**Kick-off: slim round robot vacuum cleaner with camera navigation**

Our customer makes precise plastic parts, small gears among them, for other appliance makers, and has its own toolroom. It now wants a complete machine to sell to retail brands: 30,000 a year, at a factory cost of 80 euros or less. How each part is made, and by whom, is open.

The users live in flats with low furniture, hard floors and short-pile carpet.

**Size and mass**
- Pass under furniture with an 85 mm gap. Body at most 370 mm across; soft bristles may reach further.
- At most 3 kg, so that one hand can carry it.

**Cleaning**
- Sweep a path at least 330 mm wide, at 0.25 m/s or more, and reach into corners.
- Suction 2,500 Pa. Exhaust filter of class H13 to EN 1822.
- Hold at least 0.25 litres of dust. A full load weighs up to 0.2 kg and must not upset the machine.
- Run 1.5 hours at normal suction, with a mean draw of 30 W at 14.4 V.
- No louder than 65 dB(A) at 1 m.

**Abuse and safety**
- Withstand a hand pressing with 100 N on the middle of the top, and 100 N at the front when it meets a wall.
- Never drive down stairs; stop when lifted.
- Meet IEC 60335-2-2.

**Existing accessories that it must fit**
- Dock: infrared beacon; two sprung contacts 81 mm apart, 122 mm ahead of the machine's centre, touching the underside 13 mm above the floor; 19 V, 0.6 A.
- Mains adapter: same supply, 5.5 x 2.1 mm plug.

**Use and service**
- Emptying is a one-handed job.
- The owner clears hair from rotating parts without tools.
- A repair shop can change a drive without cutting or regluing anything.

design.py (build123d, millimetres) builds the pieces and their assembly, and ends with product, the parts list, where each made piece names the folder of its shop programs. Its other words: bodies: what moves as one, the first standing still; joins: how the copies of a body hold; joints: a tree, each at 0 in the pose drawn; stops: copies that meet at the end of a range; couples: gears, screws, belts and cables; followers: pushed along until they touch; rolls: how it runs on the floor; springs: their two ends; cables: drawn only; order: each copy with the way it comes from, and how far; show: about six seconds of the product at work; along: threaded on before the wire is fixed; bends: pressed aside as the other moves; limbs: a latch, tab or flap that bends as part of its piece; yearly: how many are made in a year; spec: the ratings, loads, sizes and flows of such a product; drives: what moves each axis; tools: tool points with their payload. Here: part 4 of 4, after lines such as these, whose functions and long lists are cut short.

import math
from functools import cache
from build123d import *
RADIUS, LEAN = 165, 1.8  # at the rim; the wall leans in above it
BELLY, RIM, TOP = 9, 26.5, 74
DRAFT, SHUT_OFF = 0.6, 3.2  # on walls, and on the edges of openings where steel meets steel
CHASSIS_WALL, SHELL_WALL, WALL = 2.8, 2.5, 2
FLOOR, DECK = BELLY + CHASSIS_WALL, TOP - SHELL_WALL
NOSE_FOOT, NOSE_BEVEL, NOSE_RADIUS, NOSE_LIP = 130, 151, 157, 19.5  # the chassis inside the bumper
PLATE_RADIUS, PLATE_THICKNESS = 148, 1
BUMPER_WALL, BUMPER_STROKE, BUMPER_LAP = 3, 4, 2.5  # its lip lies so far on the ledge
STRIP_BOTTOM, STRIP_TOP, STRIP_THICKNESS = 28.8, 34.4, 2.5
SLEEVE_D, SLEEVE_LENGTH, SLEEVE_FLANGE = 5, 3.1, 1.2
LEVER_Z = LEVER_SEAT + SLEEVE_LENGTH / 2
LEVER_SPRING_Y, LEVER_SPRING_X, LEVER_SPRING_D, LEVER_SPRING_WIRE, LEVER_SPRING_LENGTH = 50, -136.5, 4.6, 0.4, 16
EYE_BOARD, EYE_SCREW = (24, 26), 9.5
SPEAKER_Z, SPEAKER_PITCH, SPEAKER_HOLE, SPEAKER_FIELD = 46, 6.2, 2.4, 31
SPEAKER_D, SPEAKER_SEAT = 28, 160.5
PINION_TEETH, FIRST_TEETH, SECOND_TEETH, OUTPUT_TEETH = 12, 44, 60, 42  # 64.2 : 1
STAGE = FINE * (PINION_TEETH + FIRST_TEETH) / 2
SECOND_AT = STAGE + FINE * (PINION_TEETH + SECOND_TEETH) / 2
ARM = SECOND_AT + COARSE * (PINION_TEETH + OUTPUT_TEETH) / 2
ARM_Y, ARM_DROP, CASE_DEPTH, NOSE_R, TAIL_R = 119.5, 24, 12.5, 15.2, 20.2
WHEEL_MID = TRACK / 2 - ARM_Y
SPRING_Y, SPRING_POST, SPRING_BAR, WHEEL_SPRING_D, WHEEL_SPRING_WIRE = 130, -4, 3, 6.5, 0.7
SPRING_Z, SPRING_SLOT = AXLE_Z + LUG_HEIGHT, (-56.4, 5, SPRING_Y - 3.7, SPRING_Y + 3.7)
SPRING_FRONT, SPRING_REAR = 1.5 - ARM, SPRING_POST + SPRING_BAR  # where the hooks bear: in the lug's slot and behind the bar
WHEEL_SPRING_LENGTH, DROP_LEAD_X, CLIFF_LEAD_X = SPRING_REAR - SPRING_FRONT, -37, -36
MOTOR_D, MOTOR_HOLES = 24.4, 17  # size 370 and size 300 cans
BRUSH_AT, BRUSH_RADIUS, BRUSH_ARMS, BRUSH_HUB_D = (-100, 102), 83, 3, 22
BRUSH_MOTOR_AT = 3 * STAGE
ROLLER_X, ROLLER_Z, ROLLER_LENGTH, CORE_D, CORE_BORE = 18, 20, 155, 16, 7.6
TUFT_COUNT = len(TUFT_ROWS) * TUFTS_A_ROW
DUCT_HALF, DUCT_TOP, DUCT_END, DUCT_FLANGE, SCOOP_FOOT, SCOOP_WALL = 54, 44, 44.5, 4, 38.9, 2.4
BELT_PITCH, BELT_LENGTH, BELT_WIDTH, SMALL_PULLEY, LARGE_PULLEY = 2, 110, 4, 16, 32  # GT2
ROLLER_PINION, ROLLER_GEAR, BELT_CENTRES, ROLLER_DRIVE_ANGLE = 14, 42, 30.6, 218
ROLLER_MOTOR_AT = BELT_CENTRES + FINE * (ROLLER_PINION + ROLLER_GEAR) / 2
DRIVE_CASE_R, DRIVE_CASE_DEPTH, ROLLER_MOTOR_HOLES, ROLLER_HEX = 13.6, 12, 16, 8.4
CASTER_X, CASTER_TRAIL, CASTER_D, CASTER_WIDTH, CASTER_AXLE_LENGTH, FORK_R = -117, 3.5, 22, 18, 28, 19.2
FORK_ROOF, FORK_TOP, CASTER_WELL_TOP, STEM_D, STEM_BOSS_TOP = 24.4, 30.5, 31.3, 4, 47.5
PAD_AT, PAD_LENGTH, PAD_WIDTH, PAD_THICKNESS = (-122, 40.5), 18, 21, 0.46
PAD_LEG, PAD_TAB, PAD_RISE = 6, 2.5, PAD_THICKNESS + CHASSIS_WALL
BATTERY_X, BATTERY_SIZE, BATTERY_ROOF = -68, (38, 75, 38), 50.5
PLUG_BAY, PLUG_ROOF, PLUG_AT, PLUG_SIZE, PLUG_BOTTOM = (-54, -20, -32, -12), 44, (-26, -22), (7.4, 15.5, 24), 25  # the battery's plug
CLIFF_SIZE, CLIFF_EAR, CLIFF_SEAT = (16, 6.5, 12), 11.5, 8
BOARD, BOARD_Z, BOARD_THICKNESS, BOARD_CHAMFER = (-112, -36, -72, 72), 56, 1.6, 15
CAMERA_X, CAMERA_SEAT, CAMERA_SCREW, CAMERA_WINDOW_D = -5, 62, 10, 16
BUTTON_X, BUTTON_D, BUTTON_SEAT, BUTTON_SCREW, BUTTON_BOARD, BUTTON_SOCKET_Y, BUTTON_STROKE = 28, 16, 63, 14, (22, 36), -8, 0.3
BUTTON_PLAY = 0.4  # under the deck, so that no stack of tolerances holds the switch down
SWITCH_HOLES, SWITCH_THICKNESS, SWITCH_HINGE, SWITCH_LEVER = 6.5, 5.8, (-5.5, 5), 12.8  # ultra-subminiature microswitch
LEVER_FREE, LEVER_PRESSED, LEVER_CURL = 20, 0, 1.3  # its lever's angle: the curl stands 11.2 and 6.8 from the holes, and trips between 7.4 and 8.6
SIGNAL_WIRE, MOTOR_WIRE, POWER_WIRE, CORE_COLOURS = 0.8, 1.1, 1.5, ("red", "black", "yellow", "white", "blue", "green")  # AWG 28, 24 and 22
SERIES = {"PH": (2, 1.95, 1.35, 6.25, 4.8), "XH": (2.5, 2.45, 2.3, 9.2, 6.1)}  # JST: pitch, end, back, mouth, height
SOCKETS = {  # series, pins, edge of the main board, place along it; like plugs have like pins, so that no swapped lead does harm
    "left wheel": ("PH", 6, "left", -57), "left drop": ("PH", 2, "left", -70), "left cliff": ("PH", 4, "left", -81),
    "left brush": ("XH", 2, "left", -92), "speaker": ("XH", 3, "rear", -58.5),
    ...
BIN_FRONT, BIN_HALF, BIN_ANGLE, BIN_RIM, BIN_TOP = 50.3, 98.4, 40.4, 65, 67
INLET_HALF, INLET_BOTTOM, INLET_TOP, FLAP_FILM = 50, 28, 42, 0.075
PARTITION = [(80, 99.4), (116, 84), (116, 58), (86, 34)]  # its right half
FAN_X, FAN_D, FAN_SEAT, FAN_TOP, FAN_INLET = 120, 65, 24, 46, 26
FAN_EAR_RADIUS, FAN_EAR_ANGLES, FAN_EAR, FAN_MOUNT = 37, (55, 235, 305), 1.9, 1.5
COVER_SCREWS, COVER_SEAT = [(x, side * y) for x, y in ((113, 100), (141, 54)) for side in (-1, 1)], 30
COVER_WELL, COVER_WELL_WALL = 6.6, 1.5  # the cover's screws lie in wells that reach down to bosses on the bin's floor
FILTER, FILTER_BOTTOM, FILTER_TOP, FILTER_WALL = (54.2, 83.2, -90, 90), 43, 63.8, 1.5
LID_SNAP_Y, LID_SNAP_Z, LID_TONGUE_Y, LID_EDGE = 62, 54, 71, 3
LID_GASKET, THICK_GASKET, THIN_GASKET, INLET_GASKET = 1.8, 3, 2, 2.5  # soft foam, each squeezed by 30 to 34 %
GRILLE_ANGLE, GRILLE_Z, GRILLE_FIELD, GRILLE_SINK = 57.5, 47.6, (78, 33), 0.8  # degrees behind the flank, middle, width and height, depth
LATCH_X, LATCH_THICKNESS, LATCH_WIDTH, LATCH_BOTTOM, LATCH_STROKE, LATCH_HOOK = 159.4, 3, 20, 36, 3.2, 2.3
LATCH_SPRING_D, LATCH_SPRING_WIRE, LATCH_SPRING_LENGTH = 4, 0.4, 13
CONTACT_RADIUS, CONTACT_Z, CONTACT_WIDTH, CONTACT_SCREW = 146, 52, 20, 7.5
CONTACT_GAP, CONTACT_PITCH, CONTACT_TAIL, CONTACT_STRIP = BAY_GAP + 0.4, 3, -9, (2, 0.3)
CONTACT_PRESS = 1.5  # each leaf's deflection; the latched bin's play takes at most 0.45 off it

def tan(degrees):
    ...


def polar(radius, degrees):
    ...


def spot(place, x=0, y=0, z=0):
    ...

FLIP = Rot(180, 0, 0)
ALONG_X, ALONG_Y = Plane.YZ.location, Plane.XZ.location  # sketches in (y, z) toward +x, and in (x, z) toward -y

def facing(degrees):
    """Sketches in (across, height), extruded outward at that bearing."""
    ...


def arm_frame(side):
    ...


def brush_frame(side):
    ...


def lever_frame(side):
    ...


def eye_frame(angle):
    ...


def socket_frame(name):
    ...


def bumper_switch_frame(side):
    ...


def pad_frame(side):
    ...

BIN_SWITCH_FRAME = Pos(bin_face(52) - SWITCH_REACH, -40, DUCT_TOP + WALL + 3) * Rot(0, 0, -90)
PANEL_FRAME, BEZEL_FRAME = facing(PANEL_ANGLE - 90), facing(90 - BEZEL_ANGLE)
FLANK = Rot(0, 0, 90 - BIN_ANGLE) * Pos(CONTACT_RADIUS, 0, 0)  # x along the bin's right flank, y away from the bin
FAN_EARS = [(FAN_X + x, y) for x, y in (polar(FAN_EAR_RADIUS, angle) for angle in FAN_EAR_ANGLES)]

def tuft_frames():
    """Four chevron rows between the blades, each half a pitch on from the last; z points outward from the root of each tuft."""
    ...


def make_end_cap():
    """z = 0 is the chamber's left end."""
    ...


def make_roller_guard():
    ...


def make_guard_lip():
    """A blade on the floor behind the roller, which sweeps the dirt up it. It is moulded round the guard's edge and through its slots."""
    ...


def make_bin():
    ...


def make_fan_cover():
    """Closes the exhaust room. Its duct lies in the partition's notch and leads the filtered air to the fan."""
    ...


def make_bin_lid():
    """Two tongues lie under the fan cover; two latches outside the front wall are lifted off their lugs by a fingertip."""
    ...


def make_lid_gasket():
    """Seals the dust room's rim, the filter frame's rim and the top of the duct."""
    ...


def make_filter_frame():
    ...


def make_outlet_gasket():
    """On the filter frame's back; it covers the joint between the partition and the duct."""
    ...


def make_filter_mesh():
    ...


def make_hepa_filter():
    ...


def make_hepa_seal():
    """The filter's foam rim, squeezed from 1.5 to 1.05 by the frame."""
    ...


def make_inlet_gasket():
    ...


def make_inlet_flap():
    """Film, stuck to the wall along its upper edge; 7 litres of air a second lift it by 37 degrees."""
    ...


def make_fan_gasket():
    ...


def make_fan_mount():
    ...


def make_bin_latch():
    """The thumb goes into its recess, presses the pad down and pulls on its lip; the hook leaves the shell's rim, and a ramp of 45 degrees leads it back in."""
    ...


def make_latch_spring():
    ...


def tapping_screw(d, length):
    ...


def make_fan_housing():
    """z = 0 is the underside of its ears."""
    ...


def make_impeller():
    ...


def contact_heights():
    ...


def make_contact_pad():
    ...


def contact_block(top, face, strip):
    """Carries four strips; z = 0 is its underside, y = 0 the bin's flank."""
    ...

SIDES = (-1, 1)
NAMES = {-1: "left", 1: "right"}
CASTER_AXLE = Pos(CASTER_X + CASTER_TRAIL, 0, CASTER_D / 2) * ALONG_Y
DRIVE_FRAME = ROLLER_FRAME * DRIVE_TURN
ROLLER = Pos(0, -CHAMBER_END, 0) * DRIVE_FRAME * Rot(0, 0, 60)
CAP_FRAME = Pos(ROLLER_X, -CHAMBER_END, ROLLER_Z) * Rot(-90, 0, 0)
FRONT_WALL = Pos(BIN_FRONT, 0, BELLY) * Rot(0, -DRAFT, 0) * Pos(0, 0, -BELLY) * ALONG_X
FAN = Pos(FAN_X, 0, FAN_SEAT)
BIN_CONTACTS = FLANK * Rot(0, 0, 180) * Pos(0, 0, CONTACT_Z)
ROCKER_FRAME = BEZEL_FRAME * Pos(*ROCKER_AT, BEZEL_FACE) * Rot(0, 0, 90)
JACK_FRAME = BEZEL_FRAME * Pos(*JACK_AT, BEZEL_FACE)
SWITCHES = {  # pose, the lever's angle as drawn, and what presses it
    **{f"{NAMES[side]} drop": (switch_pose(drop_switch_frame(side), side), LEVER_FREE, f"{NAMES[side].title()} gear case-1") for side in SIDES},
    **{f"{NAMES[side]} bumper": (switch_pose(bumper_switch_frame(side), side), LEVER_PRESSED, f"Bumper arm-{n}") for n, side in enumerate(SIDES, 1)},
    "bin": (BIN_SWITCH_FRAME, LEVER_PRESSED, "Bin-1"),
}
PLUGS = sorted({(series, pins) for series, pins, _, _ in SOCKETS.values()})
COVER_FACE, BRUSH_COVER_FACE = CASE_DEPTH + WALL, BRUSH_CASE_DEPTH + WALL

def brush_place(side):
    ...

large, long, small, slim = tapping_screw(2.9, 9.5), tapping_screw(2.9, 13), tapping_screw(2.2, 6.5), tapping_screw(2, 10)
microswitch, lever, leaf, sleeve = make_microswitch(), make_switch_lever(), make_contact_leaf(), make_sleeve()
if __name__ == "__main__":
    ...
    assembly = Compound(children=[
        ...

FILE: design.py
        CAP_FRAME * make_end_cap(),  # End cap-1
        Location() * make_roller_guard(),  # Roller guard-1
        Location() * make_guard_lip(),  # Guard lip-1
        # Dust bin
        Location() * make_bin(),  # Bin-1
        Location() * make_bin_lid(),  # Bin lid-1
        Pos(0, 0, BIN_RIM - LID_GASKET) * make_lid_gasket(),  # Lid gasket-1
        Location() * make_fan_cover(),  # Fan cover-1
        *[Pos(x, y, COVER_SEAT + COVER_WELL_WALL) * small for x, y in COVER_SCREWS],  # Fan cover screw
        FAN * make_fan_housing(),  # Fan housing-1
        FAN * make_impeller(),  # Impeller-1
        *[Pos(x, y, FAN_SEAT - FAN_MOUNT) * make_fan_mount() for x, y in FAN_EARS],  # Fan mount
        *[Pos(x, y, FAN_SEAT + FAN_EAR + SLEEVE_FLANGE) * sleeve for x, y in FAN_EARS],  # Sleeve
        *[Pos(x, y, FAN_SEAT + FAN_EAR + SLEEVE_FLANGE) * long for x, y in FAN_EARS],  # Fan screw
        Pos(FAN_X, 0, FAN_TOP) * make_fan_gasket(),  # Fan gasket-1
        Location() * make_filter_frame(),  # Filter frame-1
        Pos(0, 0, FILTER_BOTTOM + FILTER_WALL) * make_filter_mesh(),  # Filter mesh-1
        Pos(0, 0, FILTER_BOTTOM + FILTER_WALL + 0.3) * make_hepa_filter(),  # HEPA filter-1
        Pos(0, 0, FILTER_BOTTOM + FILTER_WALL + 0.3) * make_hepa_seal(),  # HEPA seal-1
        Pos(FILTER[1], 0, FILTER_TOP) * Rot(0, DRAFT, 0) * Pos(0, 0, -FILTER_TOP) * ALONG_X * make_outlet_gasket(),  # Outlet gasket-1
        FRONT_WALL * Pos(0, 0, -INLET_GASKET) * make_inlet_gasket(),  # Inlet gasket-1
        FRONT_WALL * Pos(0, 0, WALL) * make_inlet_flap(),  # Inlet flap-1
        Location() * make_bin_latch(),  # Bin latch-1
        Pos(LATCH_X, 0, LATCH_BOTTOM - LATCH_SPRING_LENGTH) * make_latch_spring(),  # Latch spring-1
        BIN_CONTACTS * contact_block(BIN_RIM - 0.2, 0, make_contact_pad()),  # Contact plate-1
        *[BIN_CONTACTS * Pos(0, 0, z) * make_contact_pad() for z in contact_heights()],  # Contact pad
        BIN_CONTACTS * Pos(0, CONTACT_SCREW, 0) * FLIP * tapping_screw(2.2, 11),  # Contact screw-2
    ])


def made(material, finish, *names, **more):
    return {name: {"folder": name.lower().replace(" ", "_"), "material": material, "finish": finish, **more} for name in names}


def bought(what, *names, **more):
    return {name: {"bought": what, **more} for name in names}


def tapped(d, pitch, spacing):
    return [{"male": False, "d": d, "pitch": pitch, "from": [0, way * spacing / 2, 0], "to": [0, way * spacing / 2, -3.5]} for way in SIDES]


def copies(name, *numbers):
    return [f"{name}-{number}" for number in numbers]


def run(name, count, k=0):
    """The k-th set of so many copies."""
    return copies(name, *range(k * count + 1, (k + 1) * count + 1))


def plug_copy(name):
    series, pins = SOCKETS[name][:2]
    return f"Plug {series}{pins}-{[key for key, kind in SOCKETS.items() if kind[:2] == (series, pins)].index(name) + 1}"


WHITE, BLACK, SMOKE, IVORY = "#f4f4f4 plastic", "#1b1b1d plastic", "#393a3f plastic", "#e9e4d4 plastic"
WHEEL_MOTOR = "brushed DC motor 370, 12 V 5600 rpm, 20 mN m stall, with knurled shaft and Hall encoder"
BRUSH_MOTOR = "brushed DC motor 300, 12 V 7400 rpm, 3 mN m stall, with knurled shaft"
ROLLER_MOTOR = "brushed DC motor 385, 14.4 V 9000 rpm 12 W, 60 mN m stall, with knurled shaft"
BLOWER = "brushless fan motor with centrifugal impeller, 65 mm, 14.4 V 28 W 18000 rpm 2500 Pa, with driver, PWM input and speed output"
MICROSWITCH = "microswitch with curled hinge lever, 12.8 x 5.8 x 6.5, 30 V 0.1 A, 0.25 N, operating position 8 +-0.6"
CONTACTS, PADS = f"leaf spring contact block, 4 ways, 3 A, 0.9 N at its working deflection of {CONTACT_PRESS} mm", "contact pad block, 4 ways, 3 A"
HEPA = "mini-pleat electret HEPA filter H13 with foam rim, 178 x 27 x 11"  # 7 litres a second lose 450 Pa in it

pieces = {
    **made("PC-ABS V0", BLACK, "Chassis", "Battery door"),
    **made("ABS", WHITE, "Top shell", "Bumper", "Speaker panel"),
    **made("ABS", "#c9cbce plastic", "Button"),
    **made("PC", WHITE, "Top plate"),
    **made("PC", "clear", "Camera window"),
    **made("PC", "#15151a plastic", "Infrared window"),
    **made("ABS", BLACK, "Left skirt", "Right skirt", "Switch bezel", "Left hood", "Right hood", "Wheel hub", "Roller housing"),
    **made("PA6-GF30", BLACK, "Left gear case", "Right gear case", "Drive case"),
    **made("ABS", "#d9770f plastic", "Roller guard", "Roller core"),
    **made("PC", SMOKE, "Bin", "Bin lid"),
    **made("ABS", SMOKE, "Fan cover", "Filter frame"),
    **made("acetal (POM)", IVORY, "Sleeve", "Bumper arm", "Cluster gear", "Output gear", "Brush gear", "Gear pulley", "Roller pulley", "End cap"),
    **made("acetal (POM)", SMOKE, "Bin latch"),
    **made("PA6", IVORY, "Pinion", "Second gear", "Roller pinion"),
    **made("PA6", BLACK, "Gear cover", "Brush case", "Brush cover", "Drive cover", "Caster fork"),
    **made("TPU", BLACK, "Caster wheel"),
    **made("TPU", "#d8d8d8 plastic", "Brush hub"),
    **made("TPE", "black rubber", "Tyre", "Roller blade", "Guard lip"),
    **made("rubber NBR", "black rubber", "Bumper strip", "Fan mount"),
    **made("foam", "dark grey foam", "Battery pad", "Duct gasket", "Inlet gasket", "Fan gasket", "Lid gasket", "Outlet gasket"),
    **made("felt", "grey felt", "Felt washer"),
    **made("fabric", "white fabric", "Filter mesh"),
    **made("PET", "clear", "Inlet flap", flexible=True),
    **made("brass C260", "nickel", "Charging pad", set=True),
    **made("cold-heading steel C10C", "zinc steel", "Caster stem"),
    **made("mild steel S235", "zinc steel", "Counterweight"),
    **made("stainless steel 304", "stainless steel", "Bumper spring", "Latch spring"),
    **made("spring steel", "steel", "Wheel spring"),
    **made("FR4", "green", "Main board", "Infrared board", "Button board"),
    **bought("TAPPING 2.9x9.5", "Shell screw", "Door screw", "Board screw", "Wheel screw", "Hood screw", "Brush drive screw", "Housing screw"),
    **bought("TAPPING 2.2x6.5", "Camera screw", "Button board screw", "Infrared board screw", "Cliff sensor screw", "Gear cover screw",
        "Brush cover screw", "Brush screw", "Drive case screw", "Drive cover screw", "Fan cover screw", "Inset screw", "Skirt screw"),
    **bought("TAPPING 2.9x13", "Sleeve screw", "Fan screw"),
    **bought("TAPPING 2.9x25", "Weight screw"),
    **bought("TAPPING 2.2x11", "Contact screw"),
    **bought("TAPPING 2x10", "Switch screw"),
    # The motors' screws go in with threadlocker; thread-forming screws lock themselves
    **bought("ISO7045 M3x5", "Wheel motor screw"),
    **bought("ISO7045 M2.5x5", "Roller motor screw"),
    **bought("ISO7045 M2x4", "Brush motor screw"),
    **bought("ISO2338 2x16", "Wheel gear pin", "Brush gear pin"),
    **bought("ISO2338 2x14", "Pulley pin"),
    **bought("grooved pin ISO 8740, 2.5 x 28, knurled end", "Caster axle", finish="steel", material="steel", grams=1.1),
    **bought("NYLON M4", "Caster washer"),
    **bought("ISO4035 M8x1", "Socket nut"),
    **bought("BEARING 688", "Wheel bearing inner", "Wheel bearing outer"),
    **bought("BEARING 6800", "Pulley bearing inner", "Pulley bearing outer"),
    **bought("BEARING 684", "Cap bearing inner", "Cap bearing outer"),
    **bought("SWITCH rocker", "Rocker switch", finish=BLACK),
    **bought("JACK 5.5x2.1", "Charging socket", finish=BLACK),
    **bought(WHEEL_MOTOR, "Wheel motor", finish="zinc steel", material="steel", grams=55, threads=tapped(3, 0.5, MOTOR_HOLES)),
    **bought(WHEEL_MOTOR, "Wheel rotor", finish="steel", material="steel", grams=3),
    **bought(BRUSH_MOTOR, "Brush motor", finish="zinc steel", material="steel", grams=22, threads=tapped(2, 0.4, MOTOR_HOLES)),
    **bought(BRUSH_MOTOR, "Brush rotor", finish="steel", material="steel", grams=0.5),
    **bought(ROLLER_MOTOR, "Roller motor", finish="zinc steel", material="steel", grams=78, threads=tapped(2.5, 0.45, ROLLER_MOTOR_HOLES)),
    **bought(ROLLER_MOTOR, "Roller rotor", finish="steel", material="steel", grams=1.5),
    **bought(BLOWER, "Fan housing", finish=BLACK, material="PBT-GF30", grams=85),
    **bought(BLOWER, "Impeller", finish=IVORY, material="PBT-GF30", grams=25),
    **bought("lithium-ion battery pack, 4 x 18650 in series, 14.4 V 3500 mAh, with protection board and thermistor", "Battery", finish="#2b62b5 plastic", material="PVC", grams=205),
    **bought(f"toothed belt GT2, {BELT_LENGTH} long, {BELT_WIDTH} wide", "Belt", finish="black rubber", material="rubber", grams=1),
    **bought("nylon bristle tuft", "Tuft", finish="#a9a9ab plastic", material="PA6", grams=0.3, flexible=True),
    **bought("nylon bristle tuft with wire staple", "Roller tuft", finish=BLACK, material="PA6", grams=0.08),
    **bought(HEPA, "HEPA filter", finish="white paper", material="card", grams=10),
    **bought(HEPA, "HEPA seal", finish="dark grey foam", material="foam", grams=0.3),
    **bought(MICROSWITCH, "Microswitch", finish=BLACK, material="PBT-GF30", grams=0.5),
    **bought(MICROSWITCH, "Switch lever", finish="stainless steel", material="stainless steel 304", grams=0.1),
    **bought("reflective infrared cliff sensor, 3.3 V", "Cliff sensor", finish="#2a1620 plastic", material="PC", grams=2),
    **bought("wide-angle camera module, 3.3 V 0.3 W", "Camera", finish=BLACK, material="FR4", grams=4),
    **bought("speaker 28 mm, 8 ohm 1 W", "Speaker", finish="blackened steel", material="steel", grams=7),
    **bought("tact switch 6 x 6 x 5, 12 V 50 mA", "Tact switch", "Tact plunger", finish=BLACK, material="PBT-GF30", grams=0.15),
    **bought(CONTACTS, "Spring contacts", finish=BLACK, material="PBT-GF30", grams=1.6),
    **bought(CONTACTS, "Contact leaf", finish="gold", material="phosphor bronze", flexible=True),
    **bought("JST SM panel socket with plug, 5 pins, 3 A each", "Battery plug", finish=BLACK, material="PA6", grams=2),
    **bought(PADS, "Contact plate", finish=BLACK, material="PBT-GF30", grams=1.4),
    **bought(PADS, "Contact pad", finish="gold", material="brass C260"),
    **{f"Plug {series}{pins}": {"bought": f"JST {series} side-entry header with plug, {pins} pins", "finish": IVORY, "material": "PA6", "grams": 0.15 * pins} for series, pins in PLUGS},
}

UP, DOWN, AHEAD, BEHIND, RIGHT, LEFT = [0, 0, 1], [0, 0, -1], [-1, 0, 0], [1, 0, 0], [0, 1, 0], [0, -1, 0]
bodies = {
    "frame": ["Chassis-1"],
    "bumper": ["Bumper-1", "Infrared window-1", "Bumper strip-1", "Left skirt-1", "Right skirt-1", *run("Skirt screw", 6)],
    "button": ["Button-1", "Tact plunger-1"],
    "caster": ["Caster fork-1", "Caster axle-1"],
    "caster wheel": ["Caster wheel-1"],
    "roller": ["Roller core-1", "Roller pulley-1", "Pulley bearing inner-1", "Cap bearing outer-1", *run("Roller blade", 2), *run("Roller tuft", TUFT_COUNT)],
    "roller gear": ["Gear pulley-1"],
    "roller rotor": ["Roller rotor-1", "Roller pinion-1"],
    "bin": ["Bin-1", "Bin lid-1", "Fan cover-1", "Fan housing-1", "Fan gasket-1",
        "Filter frame-1", "Filter mesh-1", "HEPA filter-1", "HEPA seal-1", "Lid gasket-1", "Outlet gasket-1",
        "Inlet gasket-1", "Inlet flap-1", "Latch spring-1", "Contact plate-1", *run("Contact pad", 4), "Contact screw-2",
        *run("Fan cover screw", 4), *run("Fan mount", 3), *copies("Sleeve", 5, 6, 7), *run("Fan screw", 3)],
    "impeller": ["Impeller-1"],
    "latch": ["Bin latch-1"],
}
joins = [
    ["Top plate-1", "Top shell-1", "glue"], ["Camera window-1", "Top shell-1", "glue"], ["Speaker-1", "Speaker panel-1", "glue"],
    ["Rocker switch-1", "Switch bezel-1", "snap"], ["Tact switch-1", "Button board-1", "solder"],
    *[[leaf, "Spring contacts-1", "press"] for leaf in run("Contact leaf", 4)], *[[strip, "Contact plate-1", "press"] for strip in run("Contact pad", 4)],
    *[[part, "Bumper-1", "glue"] for part in ("Infrared window-1", "Bumper strip-1")],
    ["Caster axle-1", "Caster fork-1", "press"], ["Caster stem-1", "Chassis-1", "snap"], ["Duct gasket-1", "Roller housing-1", "glue"],
    ["Roller guard-1", "Chassis-1", "snap"], ["Battery plug-1", "Chassis-1", "snap"], ["Battery pad-1", "Chassis-1", "glue"], ["Guard lip-1", "Roller guard-1", "overmould"],
    *[[plug_copy(name), "Main board-1", "solder"] for name in SOCKETS],
    *[[blade, "Roller core-1", "overmould"] for blade in run("Roller blade", 2)], *[[tuft, "Roller core-1", "press"] for tuft in run("Roller tuft", TUFT_COUNT)],
    ["Cap bearing outer-1", "Roller core-1", "press"], ["Cap bearing inner-1", "End cap-1", "press"],
    ["Roller pinion-1", "Roller rotor-1", "press"],
    ["Pulley bearing outer-1", "Drive case-1", "press"], ["Pulley bearing inner-1", "Roller pulley-1", "press"],
    *[[part, "Bin-1", "glue"] for part in ("Inlet gasket-1", "Inlet flap-1")], ["Bin lid-1", "Bin-1", "snap"],
    ["Fan gasket-1", "Fan housing-1", "glue"], ["Lid gasket-1", "Bin lid-1", "glue"], *[[part, "Filter frame-1", "glue"] for part in ("Outlet gasket-1", "Filter mesh-1")],
    ["HEPA seal-1", "Filter frame-1", "press"],
]


def hinge(name, on, at, axis, moves=None, **more):
    return {"name": name, "type": "hinge", "on": on, "moves": moves or name, "at": at, "axis": axis, **more}


def slide(name, on, at, axis, travel, **more):
    return {"name": name, "type": "slide", "on": on, "moves": name, "at": at, "axis": axis, "range": [0, travel], **more}


def mesh(follows, drive, ratio, *between):
    return {"follows": follows, "drive": drive, "ratio": -ratio, "between": between}


def put(*names, way=None, travel=30):
    return {"put": names, "from": way, "travel": travel} if way else {"put": names}


def outward(frame, way=1):
    return [way * (b - a) for a, b in zip(spot(frame), spot(frame, z=1))]


joints = [
    # A hit at one side also turns the bumper by up to 1.6 degrees about the other sleeve, and works one switch only
    slide("bumper", "frame", [-RADIUS, 0, LEVER_Z], BEHIND, BUMPER_STROKE),
    # Upside down, the cap alone takes up its play and the plunger stays
    slide("button", "frame", [BUTTON_X, 0, TOP], DOWN, BUTTON_STROKE, range=[-BUTTON_PLAY, BUTTON_STROKE]),
    hinge("caster", "frame", [CASTER_X, 0, (FORK_ROOF + FORK_TOP) / 2], UP),
    hinge("caster wheel", "caster", spot(CASTER_AXLE), RIGHT),
    hinge("roller", "frame", spot(ROLLER), LEFT),
    hinge("roller gear", "frame", spot(DRIVE_FRAME, BELT_CENTRES, 0, 6), LEFT),
    hinge("roller rotor", "frame", spot(DRIVE_FRAME, ROLLER_MOTOR_AT), LEFT),
    slide("bin", "frame", [BIN_FRONT, 0, FLOOR], BEHIND, 120, comes_out=True, after={"latch": LATCH_STROKE}),
    slide("latch", "bin", [LATCH_X, 0, LATCH_BOTTOM + 5], DOWN, LATCH_STROKE),
    hinge("fan", "bin", spot(FAN), DOWN, "impeller"),
]
couples = [
    {"follows": "roller gear", "drive": "roller", "between": ["Gear pulley-1", "Roller pulley-1"], "belt": "Belt-1"},
    mesh("roller rotor", "roller gear", ROLLER_GEAR / ROLLER_PINION, "Roller pinion-1", "Gear pulley-1"),
]
stops = [
    {"joint": "bumper", "at": 0, "between": ["Right skirt-1", "Sleeve-2"]}, {"joint": "bumper", "at": BUMPER_STROKE, "between": ["Right skirt-1", "Chassis-1"]},
    {"joint": "button", "at": -BUTTON_PLAY, "between": ["Button-1", "Top shell-1"]}, {"joint": "button", "at": BUTTON_STROKE, "between": ["Tact plunger-1", "Tact switch-1"]},
    {"joint": "latch", "at": 0, "between": ["Bin latch-1", "Fan cover-1"]}, {"joint": "latch", "at": LATCH_STROKE, "between": ["Bin latch-1", "Bin-1"]},
]
springs = [{"copy": "Latch spring-1", "from": ["bin", [LATCH_X, 0, LATCH_BOTTOM - LATCH_SPRING_LENGTH]], "to": ["latch", [LATCH_X, 0, LATCH_BOTTOM]]}]
drives = [
    {"joint": "roller", "by": ["Roller motor-1", "Roller rotor-1"], "rated": 0.05, "peak": 0.25, "speed": 7800},
    {"joint": "fan", "by": ["Fan housing-1", "Impeller-1"], "rated": 0.01, "peak": 0.02, "speed": 108000},
]
followers, modules = [], []

for k, side in enumerate(SIDES):
    n, hand, arm, drive, out = k + 1, NAMES[side], arm_frame(side), brush_frame(side), [0, side, 0]
    inward, case, cowl = [0, -side, 0], f"{hand.title()} gear case-1", f"{hand.title()} hood-1"
    one = {name: f"{name}-{n}" for name in pieces}
    brush_pinion, (first, second) = f"Pinion-{n + 2}", run("Cluster gear", 2, n)
    bodies |= {
        f"{hand} arm": [case, one["Gear cover"], one["Wheel motor"], one["Wheel bearing outer"],
            *run("Gear cover screw", 3, k), *run("Wheel motor screw", 2, k), *run("Wheel gear pin", 2, k)],
        f"{hand} wheel": [one[name] for name in ("Output gear", "Wheel bearing inner", "Wheel hub", "Tyre", "Wheel screw")],
        f"{hand} second gear": [one["Second gear"]],
        f"{hand} first gear": [one["Cluster gear"]],
        f"{hand} wheel rotor": [one["Wheel rotor"], one["Pinion"]],
        f"{hand} brush": [one["Brush gear"], one["Brush hub"], one["Brush screw"], one["Felt washer"], *run("Tuft", BRUSH_ARMS, k)],
        f"{hand} brush second gear": [second],
        f"{hand} brush first gear": [first],
        f"{hand} brush rotor": [one["Brush rotor"], brush_pinion],
        f"{hand} bumper arm": [one["Bumper arm"]],
    }
    joins += [
        [one["Pinion"], one["Wheel rotor"], "press"], [brush_pinion, one["Brush rotor"], "press"], [one["Tyre"], one["Wheel hub"], "overmould"],
        [one["Wheel bearing outer"], case, "press"], [one["Wheel bearing inner"], one["Output gear"], "press"],
        *[[tuft, one["Brush hub"], "overmould"] for tuft in run("Tuft", BRUSH_ARMS, k)],
    ]
    joints += [
        hinge(f"{hand} arm", "frame", spot(arm), RIGHT, range=[0, ARM_DROP], lifted=True),
        hinge(f"{hand} wheel", f"{hand} arm", spot(arm, ARM, 0, WHEEL_MID), LEFT),
        *[hinge(f"{hand} {name}", f"{hand} arm", spot(arm, x, 0, 6), LEFT) for name, x in (("second gear", SECOND_AT), ("first gear", STAGE), ("wheel rotor", 0))],
        *[hinge(f"{hand} {name}", "frame", spot(drive, x, 0, 6), [0, 0, side])
            for name, x in (("brush", 0), ("brush second gear", STAGE), ("brush first gear", 2 * STAGE), ("brush rotor", BRUSH_MOTOR_AT))],
        hinge(f"{hand} bumper arm", "frame", spot(lever_frame(side)), [0, 0, -side], range=[0, 8]),
    ]
    couples += [
        mesh(f"{hand} second gear", f"{hand} wheel", OUTPUT_TEETH / PINION_TEETH, one["Second gear"], one["Output gear"]),
        mesh(f"{hand} first gear", f"{hand} second gear", SECOND_TEETH / PINION_TEETH, one["Cluster gear"], one["Second gear"]),
        mesh(f"{hand} wheel rotor", f"{hand} first gear", FIRST_TEETH / PINION_TEETH, one["Pinion"], one["Cluster gear"]),
        mesh(f"{hand} brush second gear", f"{hand} brush", FIRST_TEETH / PINION_TEETH, second, one["Brush gear"]),
        mesh(f"{hand} brush first gear", f"{hand} brush second gear", FIRST_TEETH / PINION_TEETH, first, second),
        mesh(f"{hand} brush rotor", f"{hand} brush first gear", FIRST_TEETH / PINION_TEETH, brush_pinion, first),
    ]
    stops += [{"joint": f"{hand} arm", "at": 0, "between": [one["Gear cover"], cowl]}, {"joint": f"{hand} arm", "at": ARM_DROP, "between": [one["Gear cover"], "Chassis-1"]}]
    followers.append({"joint": f"{hand} bumper arm", "between": [one["Bumper arm"], "Bumper-1"], "toward": -1})
    springs += [
        {"copy": one["Wheel spring"], "from": [f"{hand} arm", [SPRING_FRONT, side * SPRING_Y, SPRING_Z]], "to": ["frame", [SPRING_REAR, side * SPRING_Y, SPRING_Z]]},
        {"copy": one["Bumper spring"], "from": [f"{hand} bumper arm", [LEVER_SPRING_X, side * LEVER_SPRING_Y, LEVER_Z]],
            "to": ["frame", [LEVER_SPRING_X + LEVER_SPRING_LENGTH, side * LEVER_SPRING_Y, LEVER_Z]]},
    ]
    drives += [
        {"joint": f"{hand} wheel", "by": [one["Wheel motor"], one["Wheel rotor"]], "rated": 0.15, "peak": 0.8, "speed": 486},
        {"joint": f"{hand} brush", "by": [one["Brush motor"], one["Brush rotor"]], "rated": 0.03, "peak": 0.1, "speed": 900},
    ]
    modules += [
        {"group": f"{hand} wheel module", "steps": [
            put(case), put(one["Wheel motor"], one["Wheel rotor"], way=inward, travel=50), put(*run("Wheel motor screw", 2, k), way=out), put(one["Pinion"], way=out),
            put(one["Wheel bearing outer"], one["Wheel bearing inner"], way=inward), put(*run("Wheel gear pin", 2, k), way=out), put(one["Output gear"], way=out, travel=40),
            put(one["Cluster gear"], way=out), put(one["Second gear"], way=out), put(one["Gear cover"], way=out), put(*run("Gear cover screw", 3, k), way=out),
            {"group": f"{hand} wheel", "steps": [put(one["Wheel hub"]), put(one["Tyre"], way=out)]}, put(f"@{hand} wheel", way=inward, travel=40), put(one["Wheel screw"], way=inward)]},
        {"group": f"{hand} hood", "steps": [put(cowl), put(one["Microswitch"], one["Switch lever"], way=DOWN, travel=40),
            put(one["Switch screw"], way=DOWN, travel=40)]},
        {"group": f"{hand} brush drive", "steps": [
            put(one["Brush case"]), put(*run("Brush gear pin", 2, k), way=UP), put(one["Brush gear"], way=UP), put(second, way=UP), put(first, way=UP),
            {"group": f"{hand} brush motor", "steps": [put(one["Brush cover"]), put(one["Brush motor"], one["Brush rotor"], way=UP),
                put(*run("Brush motor screw", 2, k), way=DOWN), put(brush_pinion, way=DOWN)]},
            put(f"@{hand} brush motor", way=UP), put(*run("Brush cover screw", 2, k), way=UP)]},
        {"group": f"{hand} side brush", "steps": [put(one["Brush hub"]), *[{"put": [tuft], "from": [b - a for a, b in zip(spot(brush_place(side)),
            spot(brush_place(side), *polar(1, j * 360 / BRUSH_ARMS), -0.5))], "travel": 10} for j, tuft in enumerate(run("Tuft", BRUSH_ARMS, k))], put(one["Felt washer"], way=UP)]},
    ]

# Each lever springs out until it meets what presses it
for n, (name, (pose, angle, presser)) in enumerate(SWITCHES.items(), 1):
    bodies[f"{name} lever"] = [f"Switch lever-{n}"]
    joints.append(hinge(f"{name} lever", "frame", spot(pose, *SWITCH_HINGE, SWITCH_THICKNESS / 2), outward(pose), range=[LEVER_PRESSED - 1 - angle, LEVER_FREE - angle]))
    followers.append({"joint": f"{name} lever", "between": [f"Switch lever-{n}", presser], "toward": 1})

# All gear teeth, gear pins and plain bushes get a PTFE grease for plastics before their covers go on; the belt stays dry
order = [
    *modules,
    {"group": "roller", "steps": [
        put("Roller core-1"), *[put(blade, way=outward(ROLLER * facing(angle))) for blade, angle in zip(run("Roller blade", 2), (0, 180))],
        *[put(tuft, way=outward(ROLLER * frame), travel=10) for tuft, frame in zip(run("Roller tuft", TUFT_COUNT), tuft_frames())],
        put("Cap bearing outer-1", "Cap bearing inner-1", way=LEFT), put("End cap-1", way=LEFT)]},
    {"group": "roller drive", "steps": [
        put("Drive case-1"), put("Roller motor-1", "Roller rotor-1", way=LEFT), put(*run("Roller motor screw", 2), way=RIGHT), put("Roller pinion-1", way=RIGHT),
        put("Pulley bearing outer-1", "Pulley bearing inner-1", way=RIGHT), put("Pulley pin-1", way=RIGHT), put("Roller pulley-1", way=RIGHT), put("Gear pulley-1", way=RIGHT),
        put("Belt-1", way=RIGHT), put("Drive cover-1", way=RIGHT), put(*run("Drive cover screw", 3), way=RIGHT)]},
    {"group": "roller unit", "steps": [
        put("Roller housing-1"), put("Duct gasket-1", way=BEHIND), put("@roller", way=DOWN, travel=50), put("@roller drive", way=RIGHT, travel=60), put(*run("Drive case screw", 2), way=RIGHT)]},
    {"group": "caster", "steps": [put("Caster fork-1"), put("Caster stem-1", way=DOWN, travel=45), put("Caster wheel-1", way=DOWN),
        put("Caster axle-1", way=RIGHT, travel=40), put("Caster washer-1", way=UP)]},
    {"group": "main board", "steps": [put("Main board-1"), put(*map(plug_copy, SOCKETS), way=UP)]},
    {"group": "top", "steps": [
        put("Top shell-1"), put("Top plate-1", way=UP), put("Camera window-1", way=UP),
        {"group": "speaker", "steps": [put("Speaker panel-1"), put("Speaker-1", way=outward(PANEL_FRAME, -1))]},
        put("@speaker", way=DOWN, travel=60), put(*run("Inset screw", 2), way=DOWN, travel=50),
        {"group": "switches", "steps": [put("Switch bezel-1"), put("Rocker switch-1", "Charging socket-1", way=outward(BEZEL_FRAME)), put("Socket nut-1", way=outward(BEZEL_FRAME, -1))]},
        {"put": ["@switches"], "path": [[10 * v for v in outward(BEZEL_FRAME, -1)], [0, 0, -60]]}, put(*run("Inset screw", 2, 1), way=DOWN, travel=50),
        put("Camera-1", "Button-1", *run("Infrared board", 5), way=DOWN, travel=50), put("Spring contacts-1", *run("Contact leaf", 4), way=DOWN, travel=50),
        {"group": "button board", "steps": [put("Button board-1"), put("Tact switch-1", "Tact plunger-1", way=UP)]}, put("@button board", way=DOWN, travel=50),
        put(*run("Camera screw", 2), *run("Button board screw", 2), *run("Infrared board screw", 10), "Contact screw-1", way=DOWN, travel=50)]},
    {"group": "bumper", "steps": [put("Bumper-1"), put("Infrared window-1", "Bumper strip-1", way=AHEAD, travel=150),
        put("Left skirt-1", way=DOWN), put(*copies("Skirt screw", 1, 3, 5), way=DOWN), put("Right skirt-1", way=DOWN), put(*copies("Skirt screw", 2, 4, 6), way=DOWN)]},
    {"group": "guard", "steps": [put("Roller guard-1"), put("Guard lip-1", way=DOWN)]},

    {"group": "bin", "steps": [
        put("Bin-1"), put("Inlet gasket-1", way=AHEAD),
        {"put": ["Inlet flap-1"], "path": [[1, 0, 0], [0, 0, 45]]}, put(*run("Fan mount", 3), way=UP, travel=50), put("Fan housing-1", "Impeller-1", way=UP, travel=60),
        put(*copies("Sleeve", 5, 6, 7), way=UP, travel=50), put(*run("Fan screw", 3), "Fan gasket-1", "Latch spring-1", way=UP, travel=50), put("Bin latch-1", way=UP),
        {"group": "fan cover", "steps": [put("Fan cover-1"), put("Contact plate-1", *run("Contact pad", 4), way=DOWN), put("Contact screw-2", way=DOWN)]},
        put("@fan cover", way=UP, travel=45), put(*run("Fan cover screw", 4), way=UP, travel=50),
        {"group": "filter", "steps": [put("Filter frame-1"), put("Filter mesh-1", way=UP), put("HEPA filter-1", "HEPA seal-1", way=UP), put("Outlet gasket-1", way=BEHIND)]},
        put("@filter", way=UP), {"group": "lid", "steps": [put("Bin lid-1"), put("Lid gasket-1", way=DOWN)]},
        {"put": ["@lid"], "turn": {"at": [PARTITION[1][0] + LID_EDGE, 0, BIN_RIM], "axis": RIGHT, "angle": 6}, "path": [[-3.4, 0, 0], [0, 0, 30]]}]},
    put("Chassis-1"), put(*run("Charging pad", 2), "@caster", "Battery plug-1", way=DOWN, travel=45), put("Counterweight-1", way=UP), put(*run("Weight screw", 2), way=UP, travel=40),
    put(*run("Cliff sensor", 4), way=UP, travel=60), put(*run("Cliff sensor screw", 4), way=UP, travel=60),
    *[put(f"@{hand} {module}", way=UP, travel=80) for module in ("wheel module", "hood", "brush drive") for hand in NAMES.values()],
    put("@roller unit", way=UP, travel=80), put(*run("Hood screw", 6), *run("Brush drive screw", 6), *run("Housing screw", 3), way=UP, travel=60),
    put(*run("Wheel spring", 2), way=UP),
    *[put(f"Microswitch-{n}", f"Switch lever-{n}", way=UP, travel=40) for n in (3, 4, 5)], put(*copies("Switch screw", 3, 4, 5), way=UP, travel=40),
    put(*run("Bumper arm", 2), way=UP, travel=40), put(*run("Bumper spring", 2), *copies("Sleeve", 3, 4), way=UP, travel=40), put(*copies("Sleeve screw", 3, 4), way=UP, travel=40),
    put("@main board", way=UP), put(*run("Board screw", 4), way=UP),
    put("@bin", way=UP, travel=70), put("@top", way=UP, travel=70), put(*run("Shell screw", 6), way=DOWN, travel=70),
    put("@bumper", way=AHEAD, travel=170), put(*copies("Sleeve", 1, 2), way=DOWN), put(*copies("Sleeve screw", 1, 2), way=DOWN),
    put("Battery pad-1", way=DOWN, travel=60), put("Battery-1", way=DOWN, travel=60), put("Battery door-1", way=DOWN), put(*run("Door screw", 2), way=DOWN),
    put("@guard", way=DOWN), put("@left side brush", "@right side brush", way=DOWN), put(*run("Brush screw", 2), way=DOWN),
]


def wire(d, colour, corners, radius, bodies):
    """One core from corner to corner; its last point lies on the second body."""
    points = [Vector(corner) for corner in corners]
    ways = [(b - a).normalized() for a, b in zip(points, points[1:])]
    through = [(bodies[0], points[0], ways[0])]
    for corner, before, after in zip(points[1:], ways, ways[1:]):
        reach = max(radius * tan(before.get_angle(after) / 2), 1)
        through += [(bodies[0], corner - before * reach, before), (bodies[0], corner + after * reach, after)]
    return {"d": d, "finish": f"{colour} plastic", "through": [[body, tuple(at), tuple(way)] for body, at, way in [*through, (bodies[1], points[-1], ways[-1])]]}


def harness(d, cores, *corners, ends=None, bodies=("frame", "frame")):
    """A round bundle of cores; ends: the further corners of each core, to its own terminal."""
    points, wires = [Vector(corner) for corner in corners], []
    ways = [(b - a).normalized() for a, b in zip(points, points[1:])]
    for k, colour in enumerate(CORE_COLOURS[:cores]):
        shift = Plane(points[0], z_dir=ways[0]).from_local_coords(polar(d / 2 / math.sin(math.pi / max(cores, 2)), 360 * k / cores)) - points[0]
        line = [points[0] + shift]
        for corner, before, after in zip(points[1:], ways, [*ways[1:], ways[-1]]):
            shift -= before * shift.dot(before + after) / before.dot(before + after)
            line.append(corner + shift)
        wires.append(wire(d, colour, line + (ends[k] if ends else []), 3.4 * d, bodies))
    return wires


def from_plug(name, length):
    """The first two corners of a harness: its plug's face, and so far straight out."""
    _, _, _, mouth, height = SERIES[SOCKETS[name][0]]
    return [spot(socket_frame(name), 0, mouth + 2 + out, height / 2) for out in (0, length)]


def to_eye(angle, length):
    return [spot(eye_frame(angle), -EYE_BOARD[0] / 2 - out, 0, BOARD_THICKNESS + 1) for out in (length, 0)]


def to_terminals(frame, lead, *terminals):
    """For each core a point so far from its terminal, and the terminal."""
    return [[spot(frame * Pos(lead), *at), spot(frame, *at)] for at in terminals]


def side_harnesses(side):
    hand, top = NAMES[side], NOSE_LIP + CLIFF_SIZE[2]

    def via(*corners):
        return [(x, side * y, z) for x, y, z in corners]

    return [
        *harness(MOTOR_WIRE, 6, *from_plug(f"{hand} wheel", 10.5), spot(arm_frame(side), -9, -4.5 * side, -34.6), bodies=("frame", f"{hand} arm")),
        *harness(SIGNAL_WIRE, 2, *from_plug(f"{hand} drop", 7), *via((-66, 91, 60), (DROP_LEAD_X, 91, 60), (DROP_LEAD_X, 104, 60)),
            ends=to_terminals(SWITCHES[f"{hand} drop"][0], (0, -7, 0), (-5, -5, 2.9), (5, -5, 2.9))),
        *harness(SIGNAL_WIRE, 4, *from_plug(f"{hand} cliff", 8), *via((-80, 98, 70), (CLIFF_LEAD_X, 120, 70), (CLIFF_LEAD_X, 140.4, 70), (CLIFF_LEAD_X, 142.6, top))),
        *harness(SIGNAL_WIRE, 2, *from_plug(f"{hand} brush", 6), *via((-90, 80, 52)),
            ends=to_terminals(brush_frame(side), (-6, 0, 0), *[(BRUSH_MOTOR_AT - 1, side * way * MOTOR_D / 3, BRUSH_COVER_FACE + 13.6) for way in SIDES])),
        *harness(SIGNAL_WIRE, 4, *from_plug(f"{hand} front cliff", 8), *via((-146, 23.5, 52), (-146, 23.5, top))),
        *harness(SIGNAL_WIRE, 2, *from_plug(f"{hand} bumper", 7), *via((-122, 34.6, 48)),
            ends=to_terminals(bumper_switch_frame(side), (0, 0, 6.5), (0, -4.2, 3.6), (5 * side, -4.2, 3.6))),
        wire(MOTOR_WIRE, CORE_COLOURS[side < 0], [*from_plug(f"{hand} pad", 5), *via((-116, 40.5, 50), (-110.5, 40.5, 43), (-110.5, 40.5, 28)),
            spot(pad_frame(side), PAD_LENGTH / 2 + 1.5, 0, PAD_RISE + PAD_THICKNESS)], 4, ("frame", "frame")),
        *harness(SIGNAL_WIRE, 5, *from_plug(f"{hand} eye", 6), *via((-120, 25, 52), (-107, 28, 52), (-107, 42, 52.5)), *to_eye(-22 * side, 5)),
        *harness(SIGNAL_WIRE, 5, *from_plug(f"{hand} outer eye", 6), *via((-106, 84, 46), (-84, 82, 46)), *to_eye(-48 * side, 8)),
    ]


# Rails: 14.4 V, 3.5 A from the pack through its plug, the 6.3 A fuse and the rocker switch, on two 3 A pins and cores each way;
#   19 V, 0.6 A from the pads or the charging socket, each through its diode, and a 1 A fuse to the BQ24650 charger, which needs no controller;
#   3.3 V, 2 A from the converter on the main board, which the pack or the 19 V feeds.
# Plugs with more ways than cores are keyed by their size: the rocker's has six, the speaker's and each charging lead's three.
# PWM holds the 12 V motors to their voltage.
# Wheel motors (1.3 A peak) and Hall encoders: DRV8870 bridges and timer inputs, 6 cores each.
# Brush motors (0.2 A) and roller motor: AO3400A switches with diodes, 2 cores each; by its shunt each is stopped when stalled, and the roller held to 3 A.
#   The side brush drives are alike, so the left motor has its cores the other way round: both brushes sweep inward.
# Fan (2 A): its own driver, fed with 14.4 V and PWM over the spring contacts, 4 cores. Its feed has a slow 3 A fuse and a switch that is open while the bin is out.
# Drop, bumper and bin switches: controller inputs, 2 cores each, closed while all is well, so that a broken lead stops the robot.
#   A wheel that has dropped by 20, or a missing bin, stops all drives; the rocker cuts them off.
# Cliff sensors: analogue inputs, 4 cores each. Infrared boards: a plug, an analogue and an interrupt input, and 5 cores each.
# Button board: 4 cores. Speaker: PAM8302 amplifier, 2 cores. Camera: ESP32-S3 module, 18-way flat cable.
# The leads to the top shell are 100 longer than drawn, so that it can be laid aside
cables = [
    *side_harnesses(-1),
    *side_harnesses(1),
    *harness(SIGNAL_WIRE, 5, *from_plug("middle eye", 4), *to_eye(0, 4)),
    *harness(POWER_WIRE, 5, *from_plug("battery", 8), (*PLUG_AT, PLUG_BOTTOM + PLUG_SIZE[2])),
    *harness(POWER_WIRE, 5, (*PLUG_AT, PLUG_BOTTOM), (*PLUG_AT, 14.5), (-41, PLUG_AT[1], 14.5), (-41, PLUG_AT[1], 38), (BATTERY_X + BATTERY_SIZE[0] / 2, PLUG_AT[1], 38)),
    *harness(POWER_WIRE, 4, *from_plug("power", 3), (-22, 44, 65), (10, 48, 65), (38.5, 78, 66), (38.5, 107, 66),
        (48, 115, 52), ends=to_terminals(ROCKER_FRAME, (0, 0, -8), *[(x, y, -17.1) for x in (-3.5, 3.5) for y in (-1.2, 1.2)])),
    *harness(MOTOR_WIRE, 2, *from_plug("jack", 3), (-23, 58, 64.5), (10, 62, 65), (33.5, 84, 66), (33.5, 125, 66),
        spot(JACK_FRAME, 0, 20, -11), ends=to_terminals(JACK_FRAME, (0, 6, 0), (0, 3.25, -9.5), (0, 3.25, -12.3))),
    *harness(POWER_WIRE, 2, *from_plug("roller", 9), (-21, 20, 51), ends=to_terminals(DRIVE_FRAME, (0, 0, -7), *[(ROLLER_MOTOR_AT, way * 9.2, -40) for way in SIDES])),
    *harness(MOTOR_WIRE, 4, *from_plug("fan", 42), (42, 68, 58), (42, 106, 58), spot(FLANK, -20, 14, CONTACT_Z + 6),
        ends=to_terminals(FLANK * Pos(0, 0, CONTACT_Z), (-4, 4, 0), *[(CONTACT_TAIL, CONTACT_GAP + 4, z) for z in contact_heights()])),
    *harness(MOTOR_WIRE, 4, (FAN_X, 16, FAN_SEAT - 5), (FAN_X, 45, FAN_SEAT - 5), (124, 86, 38), (105, 95, 38), spot(BIN_CONTACTS, -8, 10, -9), bodies=("bin", "bin"),
        ends=to_terminals(BIN_CONTACTS, (-2, 6, 0), *[(CONTACT_TAIL, 4, z) for z in contact_heights()])),
    *harness(SIGNAL_WIRE, 2, *from_plug("bin switch", 30), (18, -44, 53), ends=to_terminals(BIN_SWITCH_FRAME, (0, -7, 0), (0, -5, 2.9), (-5, -5, 2.9))),
    *harness(SIGNAL_WIRE, 4, *from_plug("button", 18), (8, -23, BUTTON_SEAT + 1), *[(BUTTON_X - BUTTON_BOARD[0] / 2 - out, BUTTON_SOCKET_Y, BUTTON_SEAT + 1) for out in (8, 0)]),
    *harness(SIGNAL_WIRE, 2, *from_plug("speaker", 14), (41.5, -88, 60), (41.5, -115, 60),
        ends=to_terminals(PANEL_FRAME, (0, 0, -10), *[(0, SPEAKER_Z + way * 5, SPEAKER_SEAT - 6) for way in SIDES])),
    wire(0.3, "white", [(BOARD[1] - 1.2, 0, BOARD_Z + 2.2), (-30, 0, BOARD_Z + 2.2), (-20, 0, CAMERA_SEAT - 0.6), (CAMERA_X - 9, 0, CAMERA_SEAT - 0.6)], 4, ("frame", "frame")),
]

product = {
    "name": "Robot vacuum cleaner",
    "yearly": 30000,
    "pieces": pieces,
    "bodies": bodies,
    "joins": joins,
    "joints": joints,
    "stops": stops,
    "couples": couples,
    "followers": followers,
    "springs": springs,
    "bends": [[f"Contact leaf-{n}", other] for n in range(1, 5) for other in (f"Contact pad-{n}", "Contact plate-1")],
    "limbs": [{"name": "flap", "of": "Inlet flap-1", "box": [[-INLET_HALF - 4, INLET_BOTTOM - 3, -1], [INLET_HALF + 4, INLET_TOP + 1, 1]],
        "at": spot(FRONT_WALL, 0, INLET_TOP + 1, WALL + FLAP_FILM / 2), "axis": LEFT, "range": [0, 70]}],
    "drives": drives,
    "tools": [{"on": "Bin-1", "at": [FILTER[1] - 12, 0, INLET_BOTTOM], "payload_kg": 0.2}],  # a full bin
    "rolls": {"along": AHEAD, "wheels": [["left wheel", "Tyre-1"], ["right wheel", "Tyre-2"], ["caster wheel", "Caster wheel-1"]]},
    "cables": cables,
    "order": order,
    "show": [
        {"move": {"button": BUTTON_STROKE}, "seconds": 0.2},
        {"move": {"button": 0, "flap": 37, "fan": 720}, "seconds": 0.3},
        {"move": {"roll": 250, "left brush": 1080, "right brush": 1080, "roller": 2160, "fan": 7200}, "seconds": 3, "steady": True},
        {"move": {"bumper": BUMPER_STROKE, "left brush": 1200, "right brush": 1200, "roller": 2400, "fan": 8000}, "seconds": 0.3, "steady": True},
        {"move": {"bumper": 0, "roll": 70, "left brush": 2000, "right brush": 2000, "roller": 4000, "fan": 13000}, "seconds": 2.2, "steady": True},
    ],
    "spec": {"size": [None, None, 75], "grams": 2500, "volts": 14.4, "watts": 30, "run_hours": 1.5,
             # A hand leaning on the top, and a wall met at full speed
             "loads": [{"on": "Top plate-1", "newtons": 100, "way": DOWN, "at": [-40, 0, TOP + PLATE_THICKNESS]},
                       {"on": "Bumper strip-1", "newtons": 100, "way": BEHIND, "at": [-RADIUS - STRIP_THICKNESS, 0, (STRIP_BOTTOM + STRIP_TOP) / 2]}],
             "flows": [{"of": "air", "bar": 0.025, "in": [DUCT_END - 3, 0, ROLLER_Z], "out": [FILTER[1] - 8, 0, FILTER_BOTTOM - 8], "open": {"flap": 37}, "bore": 8},
                       {"of": "air", "bar": 0.025, "in": [FILTER[1] - 8, 0, FILTER_TOP - 4], "out": [134, 78, GRILLE_Z], "bore": 8}]},
}
